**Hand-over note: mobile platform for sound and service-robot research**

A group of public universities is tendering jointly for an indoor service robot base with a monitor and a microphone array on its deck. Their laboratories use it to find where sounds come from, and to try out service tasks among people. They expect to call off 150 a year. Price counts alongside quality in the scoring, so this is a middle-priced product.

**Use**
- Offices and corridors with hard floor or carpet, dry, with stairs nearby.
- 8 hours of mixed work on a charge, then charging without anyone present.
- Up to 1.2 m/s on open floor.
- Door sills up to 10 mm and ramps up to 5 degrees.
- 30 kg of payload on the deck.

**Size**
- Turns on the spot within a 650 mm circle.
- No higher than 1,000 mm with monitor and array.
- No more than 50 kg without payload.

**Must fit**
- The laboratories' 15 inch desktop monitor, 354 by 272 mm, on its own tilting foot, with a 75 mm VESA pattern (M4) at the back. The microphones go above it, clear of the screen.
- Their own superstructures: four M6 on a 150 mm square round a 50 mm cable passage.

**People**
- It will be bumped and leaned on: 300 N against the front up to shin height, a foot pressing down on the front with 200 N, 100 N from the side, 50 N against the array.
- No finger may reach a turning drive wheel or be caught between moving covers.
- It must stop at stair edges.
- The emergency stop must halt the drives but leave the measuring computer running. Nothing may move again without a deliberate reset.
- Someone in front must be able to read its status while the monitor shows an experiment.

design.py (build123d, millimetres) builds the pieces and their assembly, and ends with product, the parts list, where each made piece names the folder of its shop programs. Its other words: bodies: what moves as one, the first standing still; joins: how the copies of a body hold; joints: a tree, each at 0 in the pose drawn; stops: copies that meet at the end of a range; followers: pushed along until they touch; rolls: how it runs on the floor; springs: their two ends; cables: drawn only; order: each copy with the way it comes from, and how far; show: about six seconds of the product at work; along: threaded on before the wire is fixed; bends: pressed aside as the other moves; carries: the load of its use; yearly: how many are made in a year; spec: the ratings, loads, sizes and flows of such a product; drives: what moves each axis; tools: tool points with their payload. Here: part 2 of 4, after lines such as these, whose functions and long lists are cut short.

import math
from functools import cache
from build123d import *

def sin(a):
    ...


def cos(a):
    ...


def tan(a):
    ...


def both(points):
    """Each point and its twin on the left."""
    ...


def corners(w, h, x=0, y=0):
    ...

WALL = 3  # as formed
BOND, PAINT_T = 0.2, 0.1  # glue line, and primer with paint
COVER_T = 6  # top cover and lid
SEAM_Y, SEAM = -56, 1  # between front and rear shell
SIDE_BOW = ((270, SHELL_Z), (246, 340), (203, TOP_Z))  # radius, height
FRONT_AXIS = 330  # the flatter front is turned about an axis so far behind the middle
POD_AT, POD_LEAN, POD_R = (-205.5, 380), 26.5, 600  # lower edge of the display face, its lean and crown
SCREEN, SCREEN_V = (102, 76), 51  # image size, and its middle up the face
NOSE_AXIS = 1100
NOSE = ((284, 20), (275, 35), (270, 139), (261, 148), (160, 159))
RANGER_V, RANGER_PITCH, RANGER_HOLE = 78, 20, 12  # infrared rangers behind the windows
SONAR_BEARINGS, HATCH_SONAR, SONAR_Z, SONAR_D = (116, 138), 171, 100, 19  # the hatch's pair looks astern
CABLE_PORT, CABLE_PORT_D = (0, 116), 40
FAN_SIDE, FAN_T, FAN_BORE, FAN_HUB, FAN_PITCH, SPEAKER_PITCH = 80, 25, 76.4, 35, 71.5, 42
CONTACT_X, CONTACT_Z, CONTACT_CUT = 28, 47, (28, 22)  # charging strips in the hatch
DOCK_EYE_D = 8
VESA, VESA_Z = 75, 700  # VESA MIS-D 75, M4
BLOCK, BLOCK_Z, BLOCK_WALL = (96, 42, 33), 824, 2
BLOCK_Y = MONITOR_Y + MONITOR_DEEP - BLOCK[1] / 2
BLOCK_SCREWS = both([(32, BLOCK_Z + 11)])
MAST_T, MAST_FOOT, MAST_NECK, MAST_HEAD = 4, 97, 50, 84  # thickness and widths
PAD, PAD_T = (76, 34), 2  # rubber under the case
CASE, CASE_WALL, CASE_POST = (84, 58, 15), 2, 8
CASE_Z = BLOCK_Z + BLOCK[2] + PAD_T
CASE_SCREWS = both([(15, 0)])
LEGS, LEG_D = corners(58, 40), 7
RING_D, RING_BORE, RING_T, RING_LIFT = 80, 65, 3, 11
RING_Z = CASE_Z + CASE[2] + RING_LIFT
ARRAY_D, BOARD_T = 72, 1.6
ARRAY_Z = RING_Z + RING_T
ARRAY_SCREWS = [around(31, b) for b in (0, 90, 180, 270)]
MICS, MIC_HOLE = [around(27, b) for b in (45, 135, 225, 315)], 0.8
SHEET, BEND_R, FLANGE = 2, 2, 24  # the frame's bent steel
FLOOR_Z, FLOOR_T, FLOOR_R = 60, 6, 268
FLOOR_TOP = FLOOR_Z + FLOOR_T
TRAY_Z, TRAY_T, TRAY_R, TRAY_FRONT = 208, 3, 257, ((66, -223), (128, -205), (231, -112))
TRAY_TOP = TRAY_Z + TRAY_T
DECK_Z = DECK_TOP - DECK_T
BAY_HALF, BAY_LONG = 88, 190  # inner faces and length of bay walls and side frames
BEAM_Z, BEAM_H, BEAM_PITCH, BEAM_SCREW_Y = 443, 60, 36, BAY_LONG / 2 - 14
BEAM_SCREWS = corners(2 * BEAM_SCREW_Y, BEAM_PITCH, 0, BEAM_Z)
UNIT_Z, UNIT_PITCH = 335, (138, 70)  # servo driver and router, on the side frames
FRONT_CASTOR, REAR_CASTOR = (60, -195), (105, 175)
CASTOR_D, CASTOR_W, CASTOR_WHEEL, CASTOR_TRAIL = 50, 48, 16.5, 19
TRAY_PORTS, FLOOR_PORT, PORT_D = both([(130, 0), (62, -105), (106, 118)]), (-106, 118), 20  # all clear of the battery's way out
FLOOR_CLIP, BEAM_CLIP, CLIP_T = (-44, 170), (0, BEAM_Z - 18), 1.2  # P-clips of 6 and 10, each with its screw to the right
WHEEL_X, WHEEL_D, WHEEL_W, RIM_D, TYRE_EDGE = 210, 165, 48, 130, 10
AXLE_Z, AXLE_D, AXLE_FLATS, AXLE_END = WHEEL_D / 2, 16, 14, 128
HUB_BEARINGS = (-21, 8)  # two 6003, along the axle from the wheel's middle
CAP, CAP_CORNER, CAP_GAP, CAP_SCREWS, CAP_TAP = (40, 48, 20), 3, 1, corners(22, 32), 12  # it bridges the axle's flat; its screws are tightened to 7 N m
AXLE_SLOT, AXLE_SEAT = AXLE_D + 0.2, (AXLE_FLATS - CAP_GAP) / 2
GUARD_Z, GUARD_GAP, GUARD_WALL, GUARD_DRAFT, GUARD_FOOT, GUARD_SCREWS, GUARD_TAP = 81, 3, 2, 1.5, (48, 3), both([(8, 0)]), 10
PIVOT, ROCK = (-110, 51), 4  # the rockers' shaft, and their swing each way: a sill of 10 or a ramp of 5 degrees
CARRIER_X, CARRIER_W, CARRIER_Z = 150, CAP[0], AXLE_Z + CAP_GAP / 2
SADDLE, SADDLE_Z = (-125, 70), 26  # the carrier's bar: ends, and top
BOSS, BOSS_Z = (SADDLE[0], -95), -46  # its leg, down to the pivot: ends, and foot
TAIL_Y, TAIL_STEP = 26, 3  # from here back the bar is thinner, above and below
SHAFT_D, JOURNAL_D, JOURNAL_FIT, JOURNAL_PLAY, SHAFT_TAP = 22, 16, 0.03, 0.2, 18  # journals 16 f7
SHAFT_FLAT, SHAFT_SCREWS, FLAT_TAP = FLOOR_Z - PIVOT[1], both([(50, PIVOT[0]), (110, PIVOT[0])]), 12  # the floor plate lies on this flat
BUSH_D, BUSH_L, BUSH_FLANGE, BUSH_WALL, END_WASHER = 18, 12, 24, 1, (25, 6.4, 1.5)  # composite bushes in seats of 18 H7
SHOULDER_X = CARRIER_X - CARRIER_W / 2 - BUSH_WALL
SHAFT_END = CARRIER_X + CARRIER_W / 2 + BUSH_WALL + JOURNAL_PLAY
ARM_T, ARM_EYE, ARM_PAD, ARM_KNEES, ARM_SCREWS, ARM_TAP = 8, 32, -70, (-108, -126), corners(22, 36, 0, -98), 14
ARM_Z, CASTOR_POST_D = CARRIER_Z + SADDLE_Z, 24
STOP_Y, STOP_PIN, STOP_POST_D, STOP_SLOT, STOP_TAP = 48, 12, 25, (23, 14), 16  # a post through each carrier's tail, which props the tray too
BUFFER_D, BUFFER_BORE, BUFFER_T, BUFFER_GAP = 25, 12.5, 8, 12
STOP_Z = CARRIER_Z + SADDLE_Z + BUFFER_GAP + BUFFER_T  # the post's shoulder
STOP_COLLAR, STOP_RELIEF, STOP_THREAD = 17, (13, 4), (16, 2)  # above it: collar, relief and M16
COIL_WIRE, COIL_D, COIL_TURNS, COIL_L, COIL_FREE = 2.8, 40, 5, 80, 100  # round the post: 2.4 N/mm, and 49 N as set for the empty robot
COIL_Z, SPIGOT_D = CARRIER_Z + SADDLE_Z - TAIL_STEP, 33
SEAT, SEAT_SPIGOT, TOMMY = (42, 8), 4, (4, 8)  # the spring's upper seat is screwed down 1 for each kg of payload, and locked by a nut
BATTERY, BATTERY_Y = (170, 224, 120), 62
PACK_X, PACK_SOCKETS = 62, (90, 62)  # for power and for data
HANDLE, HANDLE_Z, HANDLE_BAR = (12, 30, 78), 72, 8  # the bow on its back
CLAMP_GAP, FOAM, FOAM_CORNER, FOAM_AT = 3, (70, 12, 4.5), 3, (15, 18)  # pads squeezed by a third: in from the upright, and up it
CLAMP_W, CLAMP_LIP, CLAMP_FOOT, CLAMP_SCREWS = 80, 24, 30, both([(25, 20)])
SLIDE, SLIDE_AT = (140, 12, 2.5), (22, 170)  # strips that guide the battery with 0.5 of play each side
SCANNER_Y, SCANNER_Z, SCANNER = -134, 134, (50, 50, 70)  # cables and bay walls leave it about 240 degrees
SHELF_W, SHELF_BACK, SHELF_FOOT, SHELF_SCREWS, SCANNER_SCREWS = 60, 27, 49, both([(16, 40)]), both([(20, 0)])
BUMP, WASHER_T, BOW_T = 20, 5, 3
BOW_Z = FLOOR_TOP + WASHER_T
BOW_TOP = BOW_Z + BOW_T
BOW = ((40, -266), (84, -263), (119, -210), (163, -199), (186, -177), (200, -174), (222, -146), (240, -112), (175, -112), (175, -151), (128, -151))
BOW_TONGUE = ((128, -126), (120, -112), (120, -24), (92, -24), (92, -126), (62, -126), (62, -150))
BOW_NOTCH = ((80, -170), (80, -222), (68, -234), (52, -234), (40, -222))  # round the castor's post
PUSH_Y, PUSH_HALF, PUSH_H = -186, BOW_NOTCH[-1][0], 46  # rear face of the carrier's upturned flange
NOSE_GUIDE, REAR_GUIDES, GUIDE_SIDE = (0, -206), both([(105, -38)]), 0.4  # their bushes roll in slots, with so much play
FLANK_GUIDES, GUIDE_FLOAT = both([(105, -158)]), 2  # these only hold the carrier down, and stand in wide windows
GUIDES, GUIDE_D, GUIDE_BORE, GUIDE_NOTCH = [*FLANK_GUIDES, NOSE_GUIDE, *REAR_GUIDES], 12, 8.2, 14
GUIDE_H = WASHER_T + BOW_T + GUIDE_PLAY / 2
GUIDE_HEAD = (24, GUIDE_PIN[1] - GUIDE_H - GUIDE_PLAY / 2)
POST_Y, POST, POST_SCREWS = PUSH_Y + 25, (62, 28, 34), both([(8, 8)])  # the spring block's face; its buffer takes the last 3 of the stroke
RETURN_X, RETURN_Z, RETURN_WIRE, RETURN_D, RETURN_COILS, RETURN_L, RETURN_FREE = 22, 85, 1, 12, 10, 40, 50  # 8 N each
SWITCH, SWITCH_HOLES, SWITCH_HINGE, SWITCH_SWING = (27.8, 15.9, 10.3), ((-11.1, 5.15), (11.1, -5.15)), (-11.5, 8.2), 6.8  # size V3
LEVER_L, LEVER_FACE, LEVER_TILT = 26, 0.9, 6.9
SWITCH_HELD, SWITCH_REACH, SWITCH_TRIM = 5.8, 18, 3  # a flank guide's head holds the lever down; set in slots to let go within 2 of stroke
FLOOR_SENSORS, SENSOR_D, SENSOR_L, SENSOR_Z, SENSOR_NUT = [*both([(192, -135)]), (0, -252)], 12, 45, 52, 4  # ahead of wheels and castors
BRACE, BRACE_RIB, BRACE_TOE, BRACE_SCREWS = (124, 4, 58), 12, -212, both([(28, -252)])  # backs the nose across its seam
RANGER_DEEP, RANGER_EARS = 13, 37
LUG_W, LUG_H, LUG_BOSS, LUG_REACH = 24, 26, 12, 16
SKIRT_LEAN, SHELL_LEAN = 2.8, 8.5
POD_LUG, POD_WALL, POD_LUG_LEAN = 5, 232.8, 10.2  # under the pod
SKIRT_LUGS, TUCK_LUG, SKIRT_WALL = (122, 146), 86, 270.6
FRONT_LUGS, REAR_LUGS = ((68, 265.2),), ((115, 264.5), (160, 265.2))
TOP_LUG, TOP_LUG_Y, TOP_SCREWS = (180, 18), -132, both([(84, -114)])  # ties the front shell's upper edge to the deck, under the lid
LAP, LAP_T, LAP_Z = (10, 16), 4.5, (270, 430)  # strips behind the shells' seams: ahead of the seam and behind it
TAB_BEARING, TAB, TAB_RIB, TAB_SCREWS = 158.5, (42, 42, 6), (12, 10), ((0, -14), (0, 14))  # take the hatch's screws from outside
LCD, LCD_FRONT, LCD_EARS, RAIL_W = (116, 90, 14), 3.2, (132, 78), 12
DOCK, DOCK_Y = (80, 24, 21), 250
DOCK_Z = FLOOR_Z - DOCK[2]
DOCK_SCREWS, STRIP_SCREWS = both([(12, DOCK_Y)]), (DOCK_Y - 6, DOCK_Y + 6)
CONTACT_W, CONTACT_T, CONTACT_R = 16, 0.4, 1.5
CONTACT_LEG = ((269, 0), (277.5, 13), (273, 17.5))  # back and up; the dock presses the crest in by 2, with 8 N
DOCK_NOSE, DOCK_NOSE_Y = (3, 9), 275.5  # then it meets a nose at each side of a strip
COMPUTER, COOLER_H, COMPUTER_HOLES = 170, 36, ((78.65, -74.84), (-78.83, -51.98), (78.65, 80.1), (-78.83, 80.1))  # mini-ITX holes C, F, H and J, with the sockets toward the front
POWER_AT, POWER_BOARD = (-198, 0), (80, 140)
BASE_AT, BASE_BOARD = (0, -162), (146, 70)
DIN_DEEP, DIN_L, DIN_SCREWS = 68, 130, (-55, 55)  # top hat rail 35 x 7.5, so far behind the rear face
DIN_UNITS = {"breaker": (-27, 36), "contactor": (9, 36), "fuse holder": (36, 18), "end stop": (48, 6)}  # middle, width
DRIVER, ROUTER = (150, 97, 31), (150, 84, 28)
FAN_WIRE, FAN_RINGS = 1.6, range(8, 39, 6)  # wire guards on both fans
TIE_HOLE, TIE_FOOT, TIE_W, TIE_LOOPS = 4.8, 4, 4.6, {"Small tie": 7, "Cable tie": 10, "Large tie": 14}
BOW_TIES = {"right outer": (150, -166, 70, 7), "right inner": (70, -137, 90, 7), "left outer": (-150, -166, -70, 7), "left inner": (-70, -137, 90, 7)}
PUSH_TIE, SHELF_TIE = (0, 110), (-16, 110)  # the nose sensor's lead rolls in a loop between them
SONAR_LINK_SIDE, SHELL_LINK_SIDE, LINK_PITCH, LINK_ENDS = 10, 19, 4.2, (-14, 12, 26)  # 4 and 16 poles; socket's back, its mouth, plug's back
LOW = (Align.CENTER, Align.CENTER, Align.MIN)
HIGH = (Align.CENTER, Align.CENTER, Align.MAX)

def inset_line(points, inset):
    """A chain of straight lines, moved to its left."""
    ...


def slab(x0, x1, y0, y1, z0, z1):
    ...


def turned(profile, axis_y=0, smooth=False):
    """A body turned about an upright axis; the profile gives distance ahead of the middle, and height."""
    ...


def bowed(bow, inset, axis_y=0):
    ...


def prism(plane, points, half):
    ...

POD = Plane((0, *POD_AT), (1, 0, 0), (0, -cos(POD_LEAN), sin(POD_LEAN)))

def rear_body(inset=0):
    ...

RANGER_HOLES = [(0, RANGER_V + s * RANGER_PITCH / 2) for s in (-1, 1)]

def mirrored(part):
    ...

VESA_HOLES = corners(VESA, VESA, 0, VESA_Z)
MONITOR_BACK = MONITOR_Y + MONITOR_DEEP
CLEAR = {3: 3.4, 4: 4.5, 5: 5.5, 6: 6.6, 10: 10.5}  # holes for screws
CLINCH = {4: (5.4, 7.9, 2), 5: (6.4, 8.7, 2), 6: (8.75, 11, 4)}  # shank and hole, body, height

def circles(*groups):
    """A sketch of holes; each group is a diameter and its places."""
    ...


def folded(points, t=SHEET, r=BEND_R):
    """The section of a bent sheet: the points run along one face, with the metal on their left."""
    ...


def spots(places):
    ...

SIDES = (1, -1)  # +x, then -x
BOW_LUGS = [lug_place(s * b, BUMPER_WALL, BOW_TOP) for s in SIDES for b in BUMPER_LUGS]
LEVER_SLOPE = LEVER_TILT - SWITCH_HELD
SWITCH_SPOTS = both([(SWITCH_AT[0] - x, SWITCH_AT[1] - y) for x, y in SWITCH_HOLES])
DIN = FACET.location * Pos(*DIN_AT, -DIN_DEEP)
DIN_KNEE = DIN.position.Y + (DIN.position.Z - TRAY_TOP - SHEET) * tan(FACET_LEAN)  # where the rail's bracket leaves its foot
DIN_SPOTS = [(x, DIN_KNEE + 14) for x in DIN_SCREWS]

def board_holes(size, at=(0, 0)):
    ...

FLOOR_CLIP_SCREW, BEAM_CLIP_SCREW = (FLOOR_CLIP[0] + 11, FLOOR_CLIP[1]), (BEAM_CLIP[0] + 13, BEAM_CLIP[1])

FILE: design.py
def make_cross_beam():
    y = BAY_LONG / 2
    with BuildPart() as beam:
        with BuildSketch(Plane.XY.offset(BEAM_Z)):
            add(folded([(BAY_HALF, y - FLANGE), (BAY_HALF, y), (-BAY_HALF, y), (-BAY_HALF, y - FLANGE)]))
        extrude(amount=BEAM_H / 2, both=True)
        with BuildSketch(Plane.YZ):
            add(circles((CLINCH[5][0], BEAM_SCREWS)))
        extrude(amount=BAY_HALF, both=True, mode=Mode.SUBTRACT)
        with BuildSketch(Plane.XZ):
            add(circles((24, [(x, BEAM_Z) for x in (-50, 0, 50)]), (CLINCH[4][0], [BEAM_CLIP_SCREW])))
        extrude(amount=-y, mode=Mode.SUBTRACT)
    return beam.part


def make_battery_clamp():
    with BuildPart() as clamp:
        with BuildSketch(Plane.YZ):
            add(folded([(-CLAMP_LIP, BATTERY[2] + CLAMP_GAP), (0, BATTERY[2] + CLAMP_GAP), (0, 0), (CLAMP_FOOT, 0)]))
        extrude(amount=CLAMP_W / 2, both=True)
        extrude(circles((CLEAR[5], CLAMP_SCREWS)), SHEET, mode=Mode.SUBTRACT)
        with BuildSketch(Plane.XZ):  # lets the battery's handle through
            with Locations((0, HANDLE_Z)):
                RectangleRounded(HANDLE[0] + 6, HANDLE[2] + 6, 3)
        extrude(amount=-SHEET, mode=Mode.SUBTRACT)
    return clamp.part


def make_battery_pad():
    with BuildPart() as pad:
        with BuildSketch():
            RectangleRounded(*FOAM[:2], FOAM_CORNER)
        extrude(amount=FOAM[2])
    return pad.part


def make_battery_slide():
    with BuildPart() as strip:
        with BuildSketch():
            RectangleRounded(*SLIDE[:2], 3)
        extrude(amount=SLIDE[2])
    return strip.part


def make_rail_bracket():
    """Leans as the rear face does."""
    top = (DIN * Pos(0, FLANGE)).position
    with BuildPart() as bracket:
        with BuildSketch(Plane.YZ):
            add(folded([(DIN_KNEE + FLANGE, TRAY_TOP + SHEET), (DIN_KNEE, TRAY_TOP + SHEET), (top.Y, top.Z)]))
        extrude(amount=DIN_L / 2, both=True)
        extrude(circles((CLEAR[4], DIN_SPOTS)), TRAY_TOP + SHEET, mode=Mode.SUBTRACT)
        with BuildSketch(Plane(DIN)):
            add(circles((CLINCH[4][0], [(x, 0) for x in DIN_SCREWS])))
        extrude(amount=-SHEET, mode=Mode.SUBTRACT)
    return bracket.part


def make_scanner_shelf():
    high = SCANNER_Z - FLOOR_TOP
    with BuildPart() as shelf:
        with BuildSketch(Plane.YZ):
            add(folded([(SHELF_FOOT, SHEET), (SHELF_BACK, SHEET), (SHELF_BACK, high), (-SCANNER[1] / 2, high)]))
        extrude(amount=SHELF_W / 2, both=True)
        extrude(circles((CLEAR[5], SHELF_SCREWS)), SHEET, mode=Mode.SUBTRACT)
        extrude(circles((CLEAR[3], SCANNER_SCREWS)), high, mode=Mode.SUBTRACT)
        with BuildSketch(Plane.XZ.offset(-SHELF_BACK)):
            add(circles((TIE_HOLE, [(SHELF_TIE[0], SHELF_TIE[1] - FLOOR_TOP)])))
        extrude(amount=SHEET, mode=Mode.SUBTRACT)
    return shelf.part


# ---------------------------------------------------------------- Suspension


def lathed(*profile):
    """A body of revolution about z, from points (diameter, z)."""
    with BuildPart() as body:
        with BuildSketch(Plane.XZ):
            Polygon(*[(d / 2, z) for d, z in profile], align=None)
        revolve(axis=Axis.Z)
    return body.part


def ring(outer, inner, z0, z1):
    return lathed((inner, z0), (outer, z0), (outer, z1), (inner, z1))


def make_wheel_carrier():
    """The rear half of a rocker. The bar's underside lies on z = 0; the axle runs along x."""
    half, (nose, tail) = CARRIER_W / 2, SADDLE
    with BuildPart() as carrier:
        add(slab(-half, half, nose, TAIL_Y, 0, SADDLE_Z))
        add(slab(-half, half, TAIL_Y, tail, TAIL_STEP, SADDLE_Z - TAIL_STEP))
        add(slab(-half, half, *BOSS, BOSS_Z, 0))
        with Locations(Location((0, PIVOT[0], PIVOT[1] - CARRIER_Z), (0, 90, 0))):
            Cylinder(BUSH_D / 2, CARRIER_W, mode=Mode.SUBTRACT)
        chamfer(carrier.edges().filter_by(GeomType.CIRCLE), BUSH_WALL)
        with Locations((0, STOP_Y, SADDLE_Z)):  # spigot for the spring
            Cylinder(SPIGOT_D / 2, TAIL_STEP, align=HIGH)
        with BuildSketch():
            with Locations((0, STOP_Y)):
                SlotOverall(*STOP_SLOT, rotation=90)
        extrude(amount=SADDLE_Z, mode=Mode.SUBTRACT)
        Box(CARRIER_W, AXLE_SLOT, AXLE_SEAT, align=LOW, mode=Mode.SUBTRACT)
        extrude(circles((6, CAP_SCREWS)), CAP_TAP, mode=Mode.SUBTRACT)
        for d, places, deep in ((6, ARM_SCREWS, ARM_TAP), (4, GUARD_SCREWS, GUARD_TAP)):
            with Locations(*[(x, y, SADDLE_Z) for x, y in places]):
                Hole(d / 2, deep)
    return carrier.part


def make_castor_arm():
    """The front half of a rocker, about its middle plane; it is turned over for the left."""
    eye, half = Vector(*FRONT_CASTOR) - Vector(CARRIER_X, 0), CARRIER_W / 2
    inner, outer = Vector(-half, ARM_KNEES[0]), Vector(half, ARM_KNEES[1])
    along = (eye - (inner + outer) / 2).normalized() * ARM_EYE / 2
    side = Vector(-along.Y, along.X)
    with BuildPart() as arm:
        with BuildSketch() as outline:
            with BuildLine():
                Polyline(eye + side, outer, (half, ARM_PAD), (-half, ARM_PAD), inner, eye - side)
                ThreePointArc(eye - side, eye + along, eye + side)
            make_face()
            fillet(outline.vertices().sort_by(Axis.Y)[2:], 4)
            add(circles((CLEAR[6], ARM_SCREWS), (CLEAR[10], [eye])), mode=Mode.SUBTRACT)
        extrude(amount=ARM_T / 2, both=True)
    return arm.part


def make_castor_post():
    """Tapped M10 right through, for the castor's stem and the arm's screw."""
    with BuildPart() as post:
        Cylinder(CASTOR_POST_D / 2, ARM_Z - FLOOR_Z, align=LOW)
        chamfer(post.edges().filter_by(GeomType.CIRCLE), 0.5)
        Cylinder(5, ARM_Z - FLOOR_Z, align=LOW, mode=Mode.SUBTRACT)
    return post.part


def make_rocker_shaft():
    """Along z, about its middle, with the flat toward -x; M6 in the flat and in both ends."""
    with BuildPart() as shaft:
        Cylinder((JOURNAL_D - JOURNAL_FIT) / 2, 2 * SHAFT_END)
        chamfer(shaft.edges().filter_by(GeomType.CIRCLE), 0.8)
        Cylinder(SHAFT_D / 2, 2 * SHOULDER_X)
        chamfer(shaft.edges().filter_by(GeomType.CIRCLE).group_by(SortBy.RADIUS)[-1], 0.3)
        with Locations(*[(0, 0, s * (SHAFT_END - SHAFT_TAP / 2)) for s in SIDES]):
            Cylinder(3, SHAFT_TAP, mode=Mode.SUBTRACT)
        split(bisect_by=Plane.YZ.offset(-SHAFT_FLAT))
        with BuildSketch(Plane.YZ.offset(-SHAFT_FLAT)):
            add(circles((6, [(0, x) for x, _ in SHAFT_SCREWS])))
        extrude(amount=FLAT_TAP, mode=Mode.SUBTRACT)
    return shaft.part


def make_pivot_bush():
    """Its flange seats on z = 0."""
    low = BUSH_WALL - BUSH_L
    with BuildPart() as bush:
        add(lathed((JOURNAL_D, low), (BUSH_D - 0.4, low), (BUSH_D, low + 0.6), (BUSH_D, 0), (BUSH_FLANGE, 0), (BUSH_FLANGE, BUSH_WALL), (JOURNAL_D, BUSH_WALL)))
        fillet(bush.edges().group_by(Axis.Z)[-1].filter_by(GeomType.CIRCLE).sort_by(SortBy.RADIUS)[0], 0.9)
    return bush.part


def make_stop_post():
    """Pin, collar and the thread for the spring's seat; M6 in both ends."""
    long, shoulder, (neck, wide), size = TRAY_Z - FLOOR_TOP, STOP_Z - FLOOR_TOP, STOP_RELIEF, STOP_THREAD[0]
    collar, lead = shoulder + STOP_COLLAR, (size - neck) / 2
    pin = [(STOP_PIN - 1, 0), (STOP_PIN, 0.5), (STOP_PIN, shoulder)]
    screwed = [(neck, collar), (neck, collar + wide), (size, collar + wide), (size, long - lead), (neck, long)]
    with BuildPart() as post:
        add(lathed((0, 0), *pin, (STOP_POST_D, shoulder), (STOP_POST_D, collar), *screwed, (0, long)))
        with Locations((0, 0, 0), (0, 0, long - STOP_TAP)):
            Cylinder(3, STOP_TAP, align=LOW, mode=Mode.SUBTRACT)
    return post.part


def make_rocker_spring():
    return ring(COIL_D, COIL_D - 2 * COIL_WIRE, 0, COIL_L)


def make_spring_seat():
    """Its back lies on z = 0; tapped M16, with four holes for a tommy bar."""
    (size, thick), (bar, deep) = SEAT, TOMMY
    with BuildPart() as seat:
        add(stepped_sleeve(size, thick, SPIGOT_D, thick + SEAT_SPIGOT, STOP_THREAD[0]))
        with PolarLocations(size / 2, 4):
            with Locations(Location((0, 0, thick / 2), (0, 90, 0))):
                add(lathed((0, -deep), (bar, bar / 2 / tan(59) - deep), (bar, 0), (0, 0)), mode=Mode.SUBTRACT)
    return seat.part


def guard_notch():
    """The room under the guard's foot, which the axle passes."""
    half, low = GUARD_FOOT[0] / 2, GUARD_Z - CARRIER_Z - 1
    side = [(half + (SADDLE_Z - low) * tan(3), low), (half, SADDLE_Z)]
    return prism(Plane.YZ, [*side, *[(-y, z) for y, z in side[::-1]]], WHEEL_X - CARRIER_X - WHEEL_W / 2)


def make_wheel_guard():
    """A hood on the carrier's saddle, down past the axle: it keeps fingers in the scanner gap off the tyre."""
    hub, (wide, thick), low = Pos(WHEEL_X - CARRIER_X, 0, AXLE_Z - CARRIER_Z), GUARD_FOOT, -20

    def drum(grow):
        r, half = WHEEL_D / 2 + grow, WHEEL_W / 2 + grow
        y, z = r * cos(GUARD_DRAFT), r * sin(GUARD_DRAFT)
        foot, cheek = y + (z - low) * tan(GUARD_DRAFT), half + (WHEEL_D / 2 - low) * tan(GUARD_DRAFT)
        with BuildPart() as body:
            with BuildSketch(Plane.YZ):
                with BuildLine():
                    ThreePointArc((y, z), (0, r), (-y, z))
                    Polyline((-y, z), (-foot, low), (foot, low), (y, z))
                make_face()
            extrude(amount=WHEEL_W, both=True)
            add(prism(Plane.XZ, [(-cheek, low), (cheek, low), (0, low + cheek / tan(GUARD_DRAFT))], WHEEL_D), mode=Mode.INTERSECT)
            for k, radius in ((-1, TYRE_EDGE + grow), (0, grow)):
                fillet(body.faces().sort_by(Axis.X)[k].edges().sort_by(Axis.Z)[1:], radius)
        return hub * body.part

    outside, inside, cheek = drum(GUARD_GAP + GUARD_WALL), drum(GUARD_GAP), WHEEL_X - CARRIER_X - WHEEL_W / 2 - GUARD_GAP
    with BuildPart() as guard:
        add(outside)
        add(slab(-15, cheek, -wide / 2, wide / 2, SADDLE_Z, SADDLE_Z + thick))
        for y in (-wide / 2 + 3, wide / 2 - 3):  # gussets
            for up, long, rib in ((0, 42, 1.5), (24, 5, 1)):
                with BuildSketch(Plane.XY.offset(SADDLE_Z + thick + up)):
                    with Locations((cheek, y)):
                        Rectangle(long, rib, align=(Align.MAX, Align.CENTER))
            loft(ruled=True)
        add(inside, mode=Mode.SUBTRACT)
        split(bisect_by=Plane.XY.offset(GUARD_Z - CARRIER_Z))
        add(guard_notch(), mode=Mode.SUBTRACT)
        extrude(circles((CLEAR[4], GUARD_SCREWS)), SADDLE_Z + thick, mode=Mode.SUBTRACT)
    return guard.part


def make_axle_cap():
    """Its top lies on z = 0."""
    with BuildPart() as cap:
        with BuildSketch():
            RectangleRounded(*CAP[:2], CAP_CORNER)
            add(circles((CLEAR[6], CAP_SCREWS)), mode=Mode.SUBTRACT)
        extrude(amount=-CAP[2])
        Box(CAP[0], AXLE_SLOT, AXLE_SEAT, align=HIGH, mode=Mode.SUBTRACT)
    return cap.part


def stepped_sleeve(flange, thick, d, high, bore):
    """A flange on z = 0 under a chamfered pilot."""
    with BuildPart() as sleeve:
        Cylinder(d / 2, high, align=LOW)
        chamfer(sleeve.edges().group_by(Axis.Z)[-1], 0.5)
        Cylinder(flange / 2, thick, align=LOW)
        Cylinder(bore / 2, high, align=LOW, mode=Mode.SUBTRACT)
    return sleeve.part


def make_buffer():
    return ring(BUFFER_D, BUFFER_BORE, 0, BUFFER_T)


# ---------------------------------------------------------------- Hub motor (bought): its axis is z, outward, from the wheel's middle


def make_motor_axle():
    end, shoulder = AXLE_END - WHEEL_X, CARRIER_X + CARRIER_W / 2 - WHEEL_X
    with BuildPart() as axle:
        add(lathed((9, end), (AXLE_D - 1, end), (AXLE_D, end + 0.5), (AXLE_D, shoulder), (17, shoulder), (17, 18), (0, 18), (0, -5), (9, -5)))
        for s in SIDES:
            with Locations((s * (AXLE_FLATS / 2 + 2), 0, end)):
                Box(4, AXLE_D, shoulder - end, align=LOW, mode=Mode.SUBTRACT)
    return axle.part


def make_motor_stator():
    """27 wound teeth on a spider."""
    with BuildPart() as stator:
        add(lathed((17, -11), (22, -11), (22, -3), (72, -3), (72, -12), (111, -12), (111, 12), (72, 12), (72, 3), (22, 3), (22, 8), (17, 8)))
        with PolarLocations(55, 27):
            Box(4, 2.5, 24, mode=Mode.SUBTRACT)
        add(ring(104, 78, -16, 16))
    return stator.part


def make_motor_encoder():
    """The board with the Hall sensors and the reader, under the code ring in the cover."""
    return ring(68, 46, -10, -3)


def make_brake_magnet():
    return ring(70, 46, 3, 14)


def make_brake_disc():
    """The lining on the hub, which the springs press on when the coil is dead."""
    return ring(76, 44, 14.3, 18)


def make_motor_magnets():
    with BuildPart() as rotor:
        add(ring(RIM_D - 8, 112, -12, 12))
        with PolarLocations(56, 30):
            Box(5, 1, 24, mode=Mode.SUBTRACT)
    return rotor.part


def make_motor_hub():
    a, b = HUB_BEARINGS[1], HUB_BEARINGS[1] + 10
    return lathed((RIM_D - 8, -19), (RIM_D, -19), (RIM_D, 22), (118, 22), (110, 21), (50, 21), (44, 23), (0, 23), (0, b + 1), (30, b + 1), (30, b), (35, b), (35, a), (44, a), (44, b), (RIM_D - 8, b))


def make_motor_cover():
    a, b = HUB_BEARINGS[0], HUB_BEARINGS[0] + 10
    with BuildPart() as cover:  # with a raised guard ring against fibres
        add(lathed((30, a - 2), (40, a - 2), (40, a - 6), (44, a - 6), (44, -22), (RIM_D, -22), (RIM_D, -19), (64, -19), (64, b), (35, b), (35, a), (30, a)))
        with Locations((0, 0, -22)):
            with PolarLocations(RIM_D / 2 - 4, 6):
                Cylinder(3.5, 2, align=HIGH)
    return cover.part


def make_motor_tyre():
    with BuildPart() as tyre:
        Cylinder(WHEEL_D / 2, WHEEL_W)
        fillet(tyre.edges().filter_by(GeomType.CIRCLE), TYRE_EDGE)
        for z in (-8, 6):
            add(ring(WHEEL_D + 2, WHEEL_D - 5, z, z + 2), mode=Mode.SUBTRACT)
        Cylinder(RIM_D / 2, WHEEL_W, mode=Mode.SUBTRACT)
    return tyre.part


def make_inner_ring():
    return ring(22.8, 17, 0, 10)


def make_outer_ring():
    return ring(35, 22.9, 0, 10)


# ---------------------------------------------------------------- Twin-wheel castor (bought): it seats on z = 0 and trails toward +y

CASTOR_AXLE = Location((0, CASTOR_TRAIL, CASTOR_D / 2 - FLOOR_Z), (0, 90, 0))
CASTOR_GAP = CASTOR_W - 2 * CASTOR_WHEEL


def make_castor_stem():
    with BuildPart() as stem:
        Cylinder(5, 20, align=LOW)
        chamfer(stem.edges().sort_by(Axis.Z)[-1], 1)
        with BuildSketch():
            RegularPolygon(8, 6, major_radius=False)
        extrude(amount=-3)
        Cylinder(4, 25.5, align=HIGH)
    return stem.part


def make_castor_hood():
    with BuildPart() as hood:
        with BuildSketch(Plane.YZ):
            with Locations((CASTOR_TRAIL, CASTOR_D / 2 - FLOOR_Z)):
                Circle(CASTOR_D / 2 + 3)
                Rectangle(150, 150, rotation=35, align=(Align.CENTER, Align.MAX), mode=Mode.SUBTRACT)
        extrude(amount=CASTOR_W / 2 - 0.5, both=True)
        with Locations((0, 0, -3.2)):  # the boss that turns on the stem
            Cylinder(CASTOR_GAP / 2 + 1.5, 25, align=HIGH)
        with Locations(CASTOR_AXLE):
            Cylinder(15, CASTOR_GAP)
            with Locations(*[(0, 0, s * (CASTOR_W + CASTOR_GAP) / 4) for s in SIDES]):
                Cylinder(CASTOR_D / 2 + 1, CASTOR_WHEEL, mode=Mode.SUBTRACT)
            Cylinder(3, CASTOR_W - 8)
        Cylinder(4.1, 25.7, align=HIGH, mode=Mode.SUBTRACT)
    return hood.part


def make_castor_wheel():
    inner, outer = CASTOR_GAP / 2 + 0.3, CASTOR_W / 2
    with BuildPart() as wheel:
        add(ring(CASTOR_D, 0, inner, outer))
        fillet(wheel.edges().filter_by(GeomType.CIRCLE), 2.5)
        add(ring(36, 12, outer - 1.5, outer), mode=Mode.SUBTRACT)
        Cylinder(3.1, CASTOR_W - 7.8, mode=Mode.SUBTRACT)
    return wheel.part


# ---------------------------------------------------------------- Bumper


def make_bumper_carrier():
    root = PUSH_Y - 2 * BOW_T
    side = [*BOW, *BOW_TONGUE, *BOW_NOTCH, (PUSH_HALF, root)]
    with BuildPart() as carrier:
        with BuildSketch(Plane.XY.offset(BOW_Z)) as plate:
            Polygon(*side, *[(-x, y) for x, y in side[::-1]], align=None)
            fillet(plate.vertices().filter_by(lambda v: abs(v.Y - root) > 0.1), 4)
            with Locations(*[(x, y - BUMP / 2) for x, y in (NOSE_GUIDE, *REAR_GUIDES)]):
                SlotOverall(BUMP + GUIDE_D, GUIDE_D + GUIDE_SIDE, rotation=90, mode=Mode.SUBTRACT)
            with Locations(*[(x, y - BUMP / 2) for x, y in FLANK_GUIDES]):
                RectangleRounded(GUIDE_D + 2 * GUIDE_FLOAT, GUIDE_D + BUMP + GUIDE_FLOAT, 4, mode=Mode.SUBTRACT)
            with Locations(*SWITCH_SPOTS):
                SlotCenterToCenter(SWITCH_TRIM, CLEAR[3], rotation=90, mode=Mode.SUBTRACT)
            add(circles((CLEAR[5], spots(BOW_LUGS) + BRACE_SCREWS), (SENSOR_D + 0.5, FLOOR_SENSORS), (TIE_HOLE, [at[:2] for at in BOW_TIES.values()])), mode=Mode.SUBTRACT)
        extrude(amount=BOW_T)
        with BuildSketch(Plane.YZ):
            add(folded([(root - 6, BOW_Z), (PUSH_Y, BOW_Z), (PUSH_Y, BOW_Z + PUSH_H)], BOW_T, BOW_T))
        extrude(amount=PUSH_HALF, both=True)
        with BuildSketch(Plane.XZ.offset(-PUSH_Y)):
            add(circles((CLINCH[4][0], both([(RETURN_X, RETURN_Z)])), (TIE_HOLE, [PUSH_TIE])))
        extrude(amount=BOW_T, mode=Mode.SUBTRACT)
    return carrier.part


def make_guide_bush():
    return stepped_sleeve(*GUIDE_HEAD, GUIDE_D, GUIDE_H + GUIDE_HEAD[1], GUIDE_BORE)


def make_slide_washer():
    return ring(GUIDE_HEAD[0], GUIDE_D + 0.4, 0, WASHER_T)


def make_tongue_washer():
    """Thinner, as it lies on a bay wall's foot."""
    return ring(GUIDE_HEAD[0], GUIDE_D + 0.4, 0, WASHER_T - SHEET)


def make_spring_block():
    """Its face lies on y = 0."""
    with BuildPart() as block:
        Box(*POST, align=(Align.CENTER, Align.MIN, Align.MIN))
        fillet(block.edges().filter_by(Axis.Y), 2)
        extrude(circles((CLEAR[4], POST_SCREWS)), POST[2], mode=Mode.SUBTRACT)
        with Locations(*[Location((s * RETURN_X, PUSH_Y + RETURN_L - POST_Y, RETURN_Z - FLOOR_TOP), (90, 0, 0)) for s in SIDES]):
            Cylinder(RETURN_D / 2 + 0.6, RETURN_L, align=LOW, mode=Mode.SUBTRACT)
    return block.part


def make_return_spring():
    return ring(RETURN_D, RETURN_D - 2 * RETURN_WIRE, 0, RETURN_L)


def make_switch_body():
    long, high, thick = SWITCH
    with BuildPart() as body:
        with BuildSketch():
            RectangleRounded(long, high, 1)
            add(circles((3.1, SWITCH_HOLES)), mode=Mode.SUBTRACT)
        extrude(amount=thick / 2, both=True)
        with Locations(*[(*SWITCH_HINGE, s * (thick / 2 - 1.2)) for s in SIDES]):
            Box(3, 1.9, 2.4)  # ears that hold the lever's pin
        with Locations(SWITCH_HINGE):
            Cylinder(0.8, thick - 2, mode=Mode.SUBTRACT)
        with Locations(Location((6.3, high / 2), (90, 0, 0))):
            Cylinder(2, 12, mode=Mode.SUBTRACT)
        with Locations((-9, -high / 2 - 3.5)):
            Box(0.5, 9, 4.8)  # common
        with Locations((long / 2 + 3.5, 4.5), (long / 2 + 3.5, -1.5)):
            Box(9, 0.5, 4.8)  # normally closed, normally open
    return body.part


def make_switch_lever():
    with BuildPart() as lever:
        with Locations(Location(SWITCH_HINGE, LEVER_SLOPE)):
            Cylinder(0.7, SWITCH[2] - 2.2)
            with Locations((0, LEVER_FACE)):
                Box(LEVER_L, 0.5, 4.4, align=(Align.MIN, Align.MAX, Align.CENTER))
                with Locations(Location((6.3 - SWITCH_HINGE[0], -0.2), (90, 0, 0))):
                    Cylinder(1.5, 4, align=LOW)  # plunger
    return lever.part

def make_floor_sensor():
    """A threaded barrel that looks down through its lens."""
    return lathed((0, 1), (9, 1), (9, 0), (SENSOR_D, 0), (SENSOR_D, SENSOR_L - 5), (9, SENSOR_L - 5), (9, SENSOR_L), (0, SENSOR_L))


def make_nose_brace():
    """Bonded inside both bumper halves; its ribs reach back over the carrier."""
    wide, thick, high = BRACE
    room = lambda inset: turned(inset_line(NOSE, inset), NOSE_AXIS)
    front, top, (x, y) = -NOSE[0][0], BOW_TOP + high, BRACE_SCREWS[0]
    with BuildPart() as brace:
        add(slab(-wide / 2, wide / 2, front, y, BOW_TOP, top))
        add(room(WALL + thick), mode=Mode.SUBTRACT)
        with BuildSketch(*[Plane.YZ.offset(s * x) for s in SIDES]):
            Polygon((front, BOW_TOP), (BRACE_TOE, BOW_TOP), (BRACE_TOE, BOW_TOP + 8), (y - 8, top), (front, top), align=None)
        extrude(amount=BRACE_RIB / 2, both=True)
        add(room(WALL + BOND / 2), mode=Mode.INTERSECT)
        extrude(circles((5, BRACE_SCREWS)), BOW_TOP + LUG_BOSS, mode=Mode.SUBTRACT)
    return brace.part


RANGER_FACE = -WALL - RANGER_DEEP


def make_ranger_holder():
    """On the slot's plane; bonded to the inside of its floor."""
    with BuildPart() as holder:
        with BuildSketch(Plane.XY.offset(RANGER_FACE)):
            with Locations((0, RANGER_V)):
                RectangleRounded(20, 46, 3)
                Rectangle(14, 30.5, mode=Mode.SUBTRACT)
        extrude(amount=RANGER_DEEP)
        with Locations(*[(0, RANGER_V + s * RANGER_EARS / 2, RANGER_FACE) for s in SIDES]):
            Cylinder(1.15, 10, align=LOW, mode=Mode.SUBTRACT)
    return holder.part


def make_ranger():
    with BuildPart() as ranger:
        with BuildSketch(Plane.XY.offset(RANGER_FACE)):
            with Locations((0, RANGER_V)):
                SlotOverall(44.5, 7.5, rotation=90)
                add(circles((3.2, [(0, s * RANGER_EARS / 2) for s in SIDES])), mode=Mode.SUBTRACT)
        extrude(amount=-1.5)
        with Locations((0, RANGER_V, RANGER_FACE - 1.5)):
            Box(13, 29.5, 11, align=LOW)
            Box(7, 10, 6, align=HIGH)  # socket
        with Locations(*[(*at, RANGER_FACE) for at in RANGER_HOLES]):
            Cylinder(4, 12, align=LOW)  # lenses
    return ranger.part


# ---------------------------------------------------------------- Fittings of the shells


def lug(wall, lean):
    """A boss for an M4 insert on z = 0, with a pad that follows the wall ahead of it."""
    outer = turned([(LUG_REACH, 0), (LUG_REACH - LUG_H * tan(lean), LUG_H)], wall - LUG_REACH)
    with BuildPart() as body:
        with BuildSketch(Plane.YZ):
            Polygon((-LUG_REACH - 1, 0), (-LUG_REACH + 5, 0), (-LUG_REACH + 4 + LUG_H * tan(lean), LUG_H), (-LUG_REACH - 1, LUG_H), align=None)
        extrude(amount=LUG_W / 2, both=True)
        with BuildSketch():
            Circle(6)
            Polygon((6, 0), (-6, 0), (-LUG_W / 2, 4 - LUG_REACH), (-LUG_W / 2, -LUG_REACH), (LUG_W / 2, -LUG_REACH), (LUG_W / 2, 4 - LUG_REACH), align=None)
        extrude(amount=LUG_BOSS)
        with BuildSketch(Plane.YZ):  # gusset
            Polygon((2 - LUG_REACH, LUG_BOSS), (-3.5, LUG_BOSS), (2 - LUG_REACH + LUG_H * tan(lean), LUG_H), align=None)
        extrude(amount=7, both=True)
        add(outer, mode=Mode.INTERSECT)
        Cylinder(2.5, LUG_BOSS, align=LOW, mode=Mode.SUBTRACT)
    return body.part


def make_skirt_lug():
    return lug(SKIRT_WALL, SKIRT_LEAN)


def make_shell_lug():
    return lug(FRONT_LUGS[0][1], SHELL_LEAN)


def make_front_lug():
    return lug(POD_WALL + FRONT_AXIS, POD_LUG_LEAN)


def make_top_lug():
    """A bar bonded inside the pod, with two arms under the deck plate."""
    wide, high = TOP_LUG
    with BuildPart() as bar:
        add(slab(-wide / 2, wide / 2, POD_AT[0], TOP_LUG_Y, DECK_Z - high, DECK_Z))
        with BuildSketch(Plane.XY.offset(DECK_Z)):
            for x, y in TOP_SCREWS:
                SlotCenterPoint((x, TOP_LUG_Y), (x, y), LUG_BOSS - 1)
        extrude(amount=-LUG_BOSS)
        with Locations(POD.location * Location((0, 60, -POD_R), (90, 0, 0)) * Rot(0, 0, -90)):
            Cylinder(POD_R - WALL - BOND / 2, 400, mode=Mode.INTERSECT)
        chamfer(bar.faces().sort_by(Axis.Z)[0].edges().sort_by(Axis.Y)[0], 1.5)
        extrude(circles((5, TOP_SCREWS)), DECK_Z, mode=Mode.SUBTRACT)
    return bar.part


@cache
def make_right_lap():
    """Bonded inside the rear shell; the front shell's edge lies on its tongue."""
    ahead, behind = LAP
    with BuildPart() as lap:
        add(rear_body(WALL).moved(Pos(-BOND / 2, 0)) & slab(0, 300, SEAM_Y, SEAM_Y + behind, *LAP_Z))
        add(bowed(SIDE_BOW, WALL + BOND) & slab(0, 300, SEAM_Y - ahead, SEAM_Y, *LAP_Z))
        add(bowed(SIDE_BOW, WALL + LAP_T), mode=Mode.SUBTRACT)
    return lap.part


def make_left_lap():
    return mirrored(make_right_lap())


TAB_FACE = -WALL - BOND / 2


def make_hatch_tab():
    """On the skirt's outside as z = 0; bonded to the skirt, it reaches behind the hatch with two inserts."""
    (long, high, thick), (rib, deep) = TAB, TAB_RIB
    with BuildPart() as tab:
        add(slab(rib / 2 - long, rib / 2, -high / 2, high / 2, TAB_FACE - thick, TAB_FACE))
        with Locations((0, 0, TAB_FACE)):
            Box(rib, high, deep, align=HIGH)
        with Locations(Location((0, 0, TAB_FACE - SKIRT_WALL), (90, 0, 0))):
            Cylinder(SKIRT_WALL, high, mode=Mode.INTERSECT)
        extrude(circles((5, TAB_SCREWS)), TAB_FACE - deep, dir=(0, 0, 1), mode=Mode.SUBTRACT)
    return tab.part


SCREEN_PLACE = POD.location * Pos(0, SCREEN_V)
LCD_BACK = -LCD_FRONT - LCD[2]


def make_screen_rail():
    """Beside the screen's middle; bonded inside the pod."""
    with BuildPart() as rail:
        with BuildSketch(Plane.XY.offset(LCD_BACK)):
            with Locations((LCD_EARS[0] / 2, 0)):
                RectangleRounded(RAIL_W, LCD[1], 3)
        extrude(amount=-LCD_BACK)
        with Locations(Location((0, 0, -POD_R), (90, 0, 0)) * Rot(0, 0, -90)):
            Cylinder(POD_R - WALL - 0.1, 200, mode=Mode.INTERSECT)
        with Locations(*[(LCD_EARS[0] / 2, s * LCD_EARS[1] / 2, LCD_BACK) for s in SIDES]):
            Cylinder(1.15, 8.7, align=LOW, mode=Mode.SUBTRACT)
    return rail.part


def make_screen():
    with BuildPart() as screen:
        with BuildSketch(Plane.XY.offset(LCD_BACK)):
            RectangleRounded(*LCD[:2], 3)
        extrude(amount=LCD[2])
        with BuildSketch(Plane.XY.offset(LCD_BACK)):  # its driver board
            RectangleRounded(LCD_EARS[0] + 8, LCD_EARS[1] + 8, 3)
            add(circles((3.2, corners(*LCD_EARS))), mode=Mode.SUBTRACT)
        extrude(amount=-BOARD_T)
        with Locations((-15, -30, LCD_BACK - BOARD_T), (15, -30, LCD_BACK - BOARD_T)):
            Box(15, 12, 7, align=HIGH)  # video and USB sockets
    return screen.part


def make_sonar():
    body, barb = SONAR_D - 0.1, SONAR_D + 0.8
    return lathed((0, -20), (SONAR_D - 3, -20), (barb, -WALL - 1), (barb, -WALL - 0.5), (body, -WALL - 0.5), (body, 0), (22, 0), (22, 1), (21, 1.5), (16, 1.5), (16, 1), (0, 1))


def make_dock_block():
    with BuildPart() as block:
        with Locations((0, DOCK_Y, DOCK_Z)):
            Box(*DOCK, align=LOW)
        extrude(circles((CLEAR[4], DOCK_SCREWS)), FLOOR_Z, mode=Mode.SUBTRACT)
        with Locations(*both([(DOCK[0] / 2 - 8, DOCK_Y, DOCK_Z + 11)])):  # lower above the strips
            Box(28, DOCK[1], DOCK[2], align=LOW, mode=Mode.SUBTRACT)
        fillet(block.edges().filter_by(Axis.Y), 2)
        with Locations(*both([(CONTACT_X + s * (DOCK[0] / 2 - CONTACT_X - DOCK_NOSE[0] / 2), DOCK_NOSE_Y, DOCK_Z + 2) for s in SIDES])):
            Box(DOCK_NOSE[0], DOCK_NOSE_Y - DOCK_Y, DOCK_NOSE[1], align=(Align.CENTER, Align.MAX, Align.MIN))
        with Locations(*both([(CONTACT_X, y, DOCK_Z) for y in STRIP_SCREWS])):
            Cylinder(1.15, 11, align=LOW, mode=Mode.SUBTRACT)
        with Locations(Location((0, DOCK_Y, CONTACT_Z), (90, 0, 0))):
            Cylinder(DOCK_EYE_D / 2, DOCK[1], mode=Mode.SUBTRACT)
    return block.part


def make_charging_strip():
    z = DOCK_Z - CONTACT_T
    with BuildPart() as strip:
        with BuildSketch(Plane.YZ):
            add(folded([(DOCK_Y - DOCK[1] / 2, z), *[(y, z + up) for y, up in CONTACT_LEG]], CONTACT_T, CONTACT_R))
        extrude(amount=CONTACT_W / 2, both=True)
        extrude(circles((3.2, [(0, y) for y in STRIP_SCREWS])), DOCK_Z, mode=Mode.SUBTRACT)
    return strip.part


def make_dock_receiver():
    return lathed((0, -18), (DOCK_EYE_D - 0.1, -18), (DOCK_EYE_D - 0.1, 0), (11, 0), (11, 2), (6, 2), (6, 6), (3, 8), (0, 8))


# ---------------------------------------------------------------- Microphone array


def make_mast():
    low, step, top = VESA_Z - MAST_FOOT / 2, VESA_Z + MAST_FOOT / 2, BLOCK_Z + 22
    side = [(MAST_FOOT / 2, low), (MAST_FOOT / 2, step), (MAST_NECK / 2, step + 22), (MAST_NECK / 2, BLOCK_Z - 17), (MAST_HEAD / 2, BLOCK_Z), (MAST_HEAD / 2, top)]
    with BuildPart() as mast:
        with BuildSketch(Plane.XZ.offset(-MONITOR_BACK)) as outline:
            Polygon(*side, *[(-x, z) for x, z in side[::-1]], align=None)
            fillet(outline.vertices(), 6)
            add(circles((CLEAR[4], VESA_HOLES + BLOCK_SCREWS), (44, [(0, VESA_Z)])), mode=Mode.SUBTRACT)
        extrude(amount=-MAST_T)
    return mast.part


def make_array_block():
    w, deep, high = BLOCK
    with BuildPart() as block:
        with BuildSketch(Plane.XY.offset(BLOCK_Z)):
            with Locations((0, BLOCK_Y)):
                RectangleRounded(w, deep, 3)
        extrude(amount=high)
        offset(amount=-BLOCK_WALL, openings=block.faces().sort_by(Axis.Z)[0])
        with Locations(*[Location((x, MONITOR_BACK, z), (90, 0, 0)) for x, z in BLOCK_SCREWS]):
            Cylinder(5.5, 10, align=LOW)  # bosses for two inserts
            Cylinder(2.5, 10, align=LOW, mode=Mode.SUBTRACT)
        extrude(circles((CLEAR[3], CASE_SCREWS)), CASE_Z, mode=Mode.SUBTRACT)
    return block.part


def make_array_pad():
    with BuildPart() as pad:
        with BuildSketch():
            RectangleRounded(*PAD, 3)
            add(circles((CLEAR[3], CASE_SCREWS)), mode=Mode.SUBTRACT)
        extrude(amount=PAD_T)
    return pad.part


def make_array_case():
    w, deep, high = CASE
    with BuildPart() as case:
        with BuildSketch():
            RectangleRounded(w, deep, 4)
        extrude(amount=high)
        offset(amount=-CASE_WALL, openings=case.faces().sort_by(Axis.Z)[-1])
        extrude(circles((10, LEGS), (7, CASE_SCREWS)), CASE_POST)
        extrude(circles((CLEAR[3], LEGS), (2.3, CASE_SCREWS)), CASE_POST, mode=Mode.SUBTRACT)
        extrude(circles((6.5, LEGS)), 3, mode=Mode.SUBTRACT)
        with Locations((0, deep / 2, CASE_POST)):  # notch for the USB plug
            Box(14, 10, high, align=LOW, mode=Mode.SUBTRACT)
    return case.part


def make_sound_processor():
    with BuildPart() as unit:
        with BuildSketch():
            RectangleRounded(CASE[0] - 8, CASE[1] - 8, 3)
            add(circles((3.2, LEGS)), mode=Mode.SUBTRACT)
        extrude(amount=BOARD_T)
        for x, y, size in ((0, -2, (16, 16, 2)), (0, 21, (9, 8, 4)), (-18, 8, (6, 16, 7)), (18, 0, (8, 10, 2))):  # chip, USB, input socket, converter
            with Locations((x, y, BOARD_T)):
                Box(*size, align=LOW)
    return unit.part


LEG_Z = CASE_Z + CASE_POST + BOARD_T


def make_array_ring():
    with BuildPart() as holder:
        add(ring(RING_D, RING_BORE, RING_Z, ARRAY_Z))
        for places, d, low, pilot, (a, b) in ((LEGS, LEG_D, LEG_Z, 2.3, (LEG_Z, LEG_Z + 9)), (ARRAY_SCREWS, 6, RING_Z - 3, 1.6, (RING_Z - 3, ARRAY_Z))):
            extrude(Pos(0, 0, low) * circles((d, places)), ARRAY_Z - low)
            extrude(Pos(0, 0, a) * circles((pilot, places)), b - a, mode=Mode.SUBTRACT)
    return holder.part


MIC_PINS = [(x + s * 1.27, y) for x, y in MICS for s in (-1, 1)]


def make_array_board():
    with BuildPart() as board:
        with BuildSketch():
            Circle(ARRAY_D / 2)
            add(circles((2.2, ARRAY_SCREWS), (MIC_HOLE, MIC_PINS)), mode=Mode.SUBTRACT)
        extrude(amount=BOARD_T)
    return board.part


def make_microphone():
    with BuildPart() as capsule:
        Cylinder(9.7 / 2, 4.5, align=LOW)
        fillet(capsule.edges().group_by(Axis.Z)[-1], 0.25)
        Cylinder(3.5, 4.7, align=LOW)  # dust cloth
        with Locations((-1.27, 0), (1.27, 0)):
            Cylinder(0.25, 4, align=HIGH)
    return capsule.part


# ---------------------------------------------------------------- Boards and bought electrics


def bare_board(size):
    with BuildPart() as board:
        with BuildSketch():
            RectangleRounded(*size, 3)
            add(circles((3.2, board_holes(size))), mode=Mode.SUBTRACT)
        extrude(amount=BOARD_T)
    return board.part


def make_power_board():
    return bare_board(POWER_BOARD)


def make_base_board():
    return bare_board(BASE_BOARD)


def make_computer_board():
    with BuildPart() as board:
        with BuildSketch():
            Rectangle(COMPUTER, COMPUTER)
            add(circles((3.96, COMPUTER_HOLES)), mode=Mode.SUBTRACT)
        extrude(amount=BOARD_T)
        for x, y, size in ((-5, -73, (140, 24, 28)), (0, 62, (72, 30, 8)), (60, 10, (22, 80, 4)), (-66, 40, (10, 10, 13))):  # sockets, memory, disk, supply
            with Locations((x, y, BOARD_T)):
                Box(*size, align=LOW)
    return board.part


def make_computer_cooler():
    with BuildPart() as cooler:
        Box(90, 90, COOLER_H, align=LOW)
        with Locations((0, 0, 6)):
            with GridLocations(8, 0, 11, 1):
                Box(6, 90, COOLER_H, align=LOW, mode=Mode.SUBTRACT)
    return cooler.part


def flanged_unit(size):
    """A case between two screw flanges, on z = 0."""
    long, wide, high = size
    with BuildPart() as unit:
        with BuildSketch():
            RectangleRounded(long, wide, 3)
            add(circles((CLEAR[4], corners(*UNIT_PITCH))), mode=Mode.SUBTRACT)
        extrude(amount=3)
        Box(long - 24, wide, high, align=LOW)
        chamfer(unit.edges().group_by(Axis.Z)[-1], 1.5)
    return unit.part


def make_servo_driver():
    with BuildPart() as driver:
        add(flanged_unit(DRIVER))
        with Locations((0, -DRIVER[1] / 2, 18)):  # supply and both motors with their brakes; encoders and CAN
            with GridLocations(40, 0, 3, 1):
                Box(32, 20, 14)
        with Locations((0, DRIVER[1] / 2, 18)):
            Box(60, 12, 10)
    return driver.part


def make_router():
    with BuildPart() as router:
        add(flanged_unit(ROUTER))
        with Locations(*[Location((s * 45, ROUTER[1] / 2, 16), (-90, 0, 0)) for s in SIDES]):
            Cylinder(5, 60, align=LOW)  # aerials
    return router.part


def make_battery():
    w, long, high = BATTERY
    with BuildPart() as battery:
        Box(w, long, high, align=LOW)
        fillet(battery.edges(), 4)
        with Locations(*[(PACK_X, long / 2, z) for z in PACK_SOCKETS]):
            Box(24, 24, 16)  # keyed sockets
        with BuildSketch(Plane.YZ):  # handle
            with Locations((long / 2, HANDLE_Z)):
                RectangleRounded(2 * HANDLE[1], HANDLE[2], 12)
                RectangleRounded(2 * (HANDLE[1] - HANDLE_BAR), HANDLE[2] - 2 * HANDLE_BAR, 5, mode=Mode.SUBTRACT)
        extrude(amount=HANDLE[0] / 2, both=True)
    return battery.part


def make_scanner():
    w, deep, high = SCANNER
    with BuildPart() as scanner:
        with BuildSketch():
            RectangleRounded(w, deep, 4)
        extrude(amount=35)
        add(lathed((0, 35), (48, 35), (42, high - 8), (40, high), (0, high)))  # the window, with the beam 47 up
        extrude(circles((3, SCANNER_SCREWS)), 7, mode=Mode.SUBTRACT)
    return scanner.part


def make_din_rail():
    with BuildPart() as rail:
        with BuildSketch(Plane.YZ):
            add(folded([(-17.5, 6.5), (-13.5, 6.5), (-13.5, 0), (13.5, 0), (13.5, 6.5), (17.5, 6.5)], 1, 0.8))
        extrude(amount=DIN_L / 2, both=True)
        extrude(circles((CLEAR[4], [(x, 0) for x in DIN_SCREWS])), 1, mode=Mode.SUBTRACT)
    return rail.part


def make_rail_unit(kind):
    """A modular device; its foot hooks under the rail's lips."""
    wide = DIN_UNITS[kind][1] - 0.4
    half = [(17.5, 7.5), (17.5, 6.5), (16, 6.5), (16, 2.5), *([(25, 2.5), (25, 35)] if kind == "end stop" else [(41, 2.5), (41, 51), (22.5, 51), (22.5, 67)])]
    with BuildPart() as unit:
        with BuildSketch(Plane.YZ):
            Polygon(*half, *[(-y, z) for y, z in half[::-1]], align=None)
        extrude(amount=wide / 2, both=True)
        if kind in ("breaker", "fuse holder"):
            with Locations((0, 0, 67)):
                Box(wide - 6, 8, 8, align=LOW)  # lever, or the fuse's drawer
    return unit.part


def make_snap_bush(panel):
    """Four fingers with a barb, under a flange on z = 0."""
    d, end = PORT_D - 0.1, -panel - 4
    with BuildPart() as bush:
        add(lathed((d - 2, end), (d - 1, end), (PORT_D + 0.8, -panel - 0.5), (PORT_D + 0.8, -panel - 0.1), (d, -panel - 0.1), (d, 0), (24, 0), (24, 1.6), (d, 1.6), (d - 2, 0.6)))
        with PolarLocations(d / 2, 4):
            Box(4, 4, -end, align=HIGH, mode=Mode.SUBTRACT)
    return bush.part


def make_p_clip(d):
    r = d / 2 + CLIP_T
    with BuildPart() as clip:
        with BuildSketch(Plane.XZ):
            Rectangle(d / 2 + 13, 2 * CLIP_T, align=Align.MIN)
            with Locations((0, r)):
                Circle(r)
                Circle(d / 2, mode=Mode.SUBTRACT)
        extrude(amount=5, both=True)
        extrude(circles((4.4, [(d / 2 + 8, 0)])), 2 * CLIP_T, mode=Mode.SUBTRACT)
    return clip.part


def barbed_foot(panel):
    """Two springy legs under z = 0, for a panel up to so thick."""
    stem, under = TIE_HOLE - 0.2, -panel - 0.1
    with BuildPart() as foot:
        add(lathed((0, under - 3.5), (3, under - 3.5), (TIE_HOLE + 0.8, under - 0.4), (TIE_HOLE + 0.8, under), (stem, under), (stem, 0), (0, 0)))
        Box(2.2, 2 * TIE_HOLE, 2 * TIE_HOLE, align=HIGH, mode=Mode.SUBTRACT)
    return foot.part


@cache
def make_tie(loop):
    """Drawn up and cut off; the leads run along y."""
    with BuildPart() as tie:
        Cylinder(4.5, 1, align=LOW)
        Box(7, 5.6, TIE_FOOT, align=LOW)
        with BuildSketch(Plane.XZ):
            with Locations((0, TIE_FOOT + loop / 2)):
                Circle(loop / 2 + CLIP_T)
                Circle(loop / 2, mode=Mode.SUBTRACT)
        extrude(amount=TIE_W / 2, both=True)
        add(barbed_foot(TRAY_T))
    return tie.part


@cache
def make_link_socket(side, panel):
    """The fixed half of a break plug; its mouth looks along y."""
    back, mouth, _ = LINK_ENDS
    with BuildPart() as socket:
        add(slab(-side / 2, side / 2, back, mouth, 0, side))
        add(slab(1 - side / 2, side / 2 - 1, mouth - 9, mouth, 1, side - 1), mode=Mode.SUBTRACT)
        add(slab(-2, 2, mouth - 4, mouth - 2, side, side + 1.2))  # catch
        add(barbed_foot(panel))
    return socket.part


@cache
def make_link_plug(side):
    _, mouth, back = LINK_ENDS
    latch = [(mouth - 6, 0.2), (mouth - 4.1, 0.2), (mouth - 4.1, 1.4), (mouth + 3, 1.4), (mouth + 3, 0), (mouth + 5, 0), (mouth + 5, 1.4), (back - 2, 2.4), (back - 2, 3.4), (mouth - 4.1, 2.4)]
    with BuildPart() as plug:
        add(slab(-side / 2, side / 2, mouth, back, 0.5, side))
        add(slab(1.1 - side / 2, side / 2 - 1.1, mouth - 8.8, mouth, 1.1, side - 1.1))
        add(prism(Plane.YZ, [(y, side + z) for y, z in latch], 2))  # thumb latch
    return plug.part


def make_desk_grommet():
    d, bore, under = CABLE_PORT_D - 0.2, CABLE_PORT_D - 3, -COVER_T - 0.1
    with BuildPart() as grommet:
        add(lathed((bore, -18), (d - 1, -18), (d + 1, under - 1), (d + 1, under), (d, under), (d, 0), (48, 0), (48, 1), (45, 2.5), (bore, 2.5)))
        with PolarLocations(d / 2, 4):  # slits between the snap fingers
            Box(6, 4, 18, align=HIGH, mode=Mode.SUBTRACT)
    return grommet.part


# Devices of the rear face: for the stop and the button, z = 0 is the shell's outside


def make_stop_body():
    return lathed((0, -13), (22, -13), (22, 0), (29.5, 0), (29.5, 10), (27.5, 11), (18.3, 11), (18.3, 5), (0, 5))


def make_stop_head():
    with BuildPart() as head:
        add(ring(40, 0, 20, 39))
        fillet(head.edges().group_by(Axis.Z)[-1], 9.5)
        add(ring(18, 0, 10.2, 20))
    return head.part


def make_stop_nut():
    with BuildPart() as nut:
        add(ring(29, 22, -WALL - 6, -WALL))
        with PolarLocations(14.5, 12):
            Cylinder(1.45, 20, mode=Mode.SUBTRACT)
    return nut.part


def make_stop_contacts():
    with BuildPart() as contacts:
        with Locations((0, 0, -13)):
            Box(29.5, 29.5, 6, align=HIGH)
        with Locations((-5, 0, -19), (5, 0, -19)):
            Box(9.7, 38, 28, align=HIGH)
    return contacts.part


def make_power_button():
    with BuildPart() as button:
        add(lathed((0, -30), (17, -30), (17, -16), (19, -16), (19, 0), (22, 0), (22, 1.2), (20.4, 2), (15, 2), (15, 1), (14.5, 1), (14.5, 2.3), (0, 2.3)))
        with Locations((-4.75, 0, -30), (0, 0, -30), (4.75, 0, -30)):
            Box(0.5, 2.8, 7, align=HIGH)
    return button.part


def make_charge_socket():
    """GX16: its flange lies inside the shell."""
    with BuildPart() as socket:
        add(lathed((0, -7.5), (16, -7.5), (16, -2.5), (19, -2.5), (19, 0), (16, 0), (16, 11.5), (13.2, 11.5), (13.2, 1), (0, 1)))
        with Locations((-3.8, 0, -12), (3.8, 0, -12)):
            Cylinder(1, 21.5, align=LOW)
    return socket.part


@cache
def make_fan_frame():
    """It blows toward -z."""
    with BuildPart() as frame:
        with BuildSketch():
            RectangleRounded(FAN_SIDE, FAN_SIDE, 4)
            add(circles((FAN_BORE, [(0, 0)]), (4.3, corners(FAN_PITCH, FAN_PITCH))), mode=Mode.SUBTRACT)
        extrude(amount=FAN_T)
        with BuildSketch():  # the motor's base on four struts
            Circle(FAN_HUB / 2)
            with PolarLocations(0, 2, angular_range=180):
                Rectangle(FAN_SIDE, 4)
        extrude(amount=3)
        Cylinder(1.5, FAN_T - 5, align=LOW)
    return frame.part


@cache
def make_fan_rotor():
    with BuildPart() as rotor:
        with Locations((0, 0, 14)):
            Cylinder(FAN_HUB / 2, FAN_T - 4)
            with PolarLocations(26.5, 7):
                Box(20, 22, 1, rotation=(48, 0, 0))
        Cylinder(1.55, FAN_T - 4.8, align=LOW, mode=Mode.SUBTRACT)
    return rotor.part


@cache
def make_fan_guard():
    """Wire rings on two crossed spokes that end in eyes."""
    eyes = corners(FAN_PITCH, FAN_PITCH)
    with BuildPart() as guard:
        with BuildSketch():
            with PolarLocations(0, 2, 45, 180):
                Rectangle(FAN_PITCH * math.sqrt(2), FAN_WIRE)
            add(circles((8, eyes)))
            add(circles((CLEAR[4], eyes)), mode=Mode.SUBTRACT)
        extrude(amount=FAN_WIRE)
        with Locations((0, 0, 1.25 * FAN_WIRE)):
            for r in FAN_RINGS:
                Torus(r, FAN_WIRE / 2)
    return guard.part


def make_speaker():
    with BuildPart() as speaker:
        with BuildSketch():
            RectangleRounded(52, 52, 6)
            add(circles((CLEAR[3], corners(SPEAKER_PITCH, SPEAKER_PITCH))), mode=Mode.SUBTRACT)
        extrude(amount=0.8)
        add(lathed((0, -32), (38, -32), (38, -29), (40, -29), (40, -21), (38, -21), (38, -18), (44, -18), (47, 0), (47, 2), (0, 2)))  # magnet and basket
        add(lathed((0, -11), (17, -14), (38, 1), (42, 2), (0, 2)), mode=Mode.SUBTRACT)  # cone
    return speaker.part


# ---------------------------------------------------------------- Standard parts


def screw(d, length, head, socket):
    """A shank under a head of points (diameter, z), with a socket across flats."""
    top = head[-1][1]
    with BuildPart() as body:
        add(lathed((0, -length), (0.78 * d, -length), (d, 0.11 * d - length), *head, (0, top)))
        with BuildSketch(Plane.XY.offset(top)):
            RegularPolygon(socket / 2, 6, major_radius=False)
        extrude(amount=-0.35 * d, mode=Mode.SUBTRACT)
    return body.part


@cache
def make_cap_screw(d, length):
    head, socket = {3: (5.5, 2.5), 4: (7, 3), 5: (8.5, 4), 6: (10, 5)}[d]
    return screw(d, length, [(d, 0), (head, 0), (head, 0.9 * d), (0.9 * head, d)], socket)


@cache
def make_button_screw(d, length):
    head, socket = {3: (5.7, 2), 4: (7.6, 2.5), 5: (9.5, 3), 6: (10.5, 4), 10: (17.5, 6)}[d]
    return screw(d, length, [(d, 0), (head, 0), (head, 0.08 * d), (0.85 * head, 0.3 * d), (0.5 * head, 0.55 * d)], socket)


@cache
def make_sunk_screw(d, length):
    return screw(d, length, [(d, -0.62 * d), (2.24 * d, 0)], {4: 2.5, 6: 4}[d])
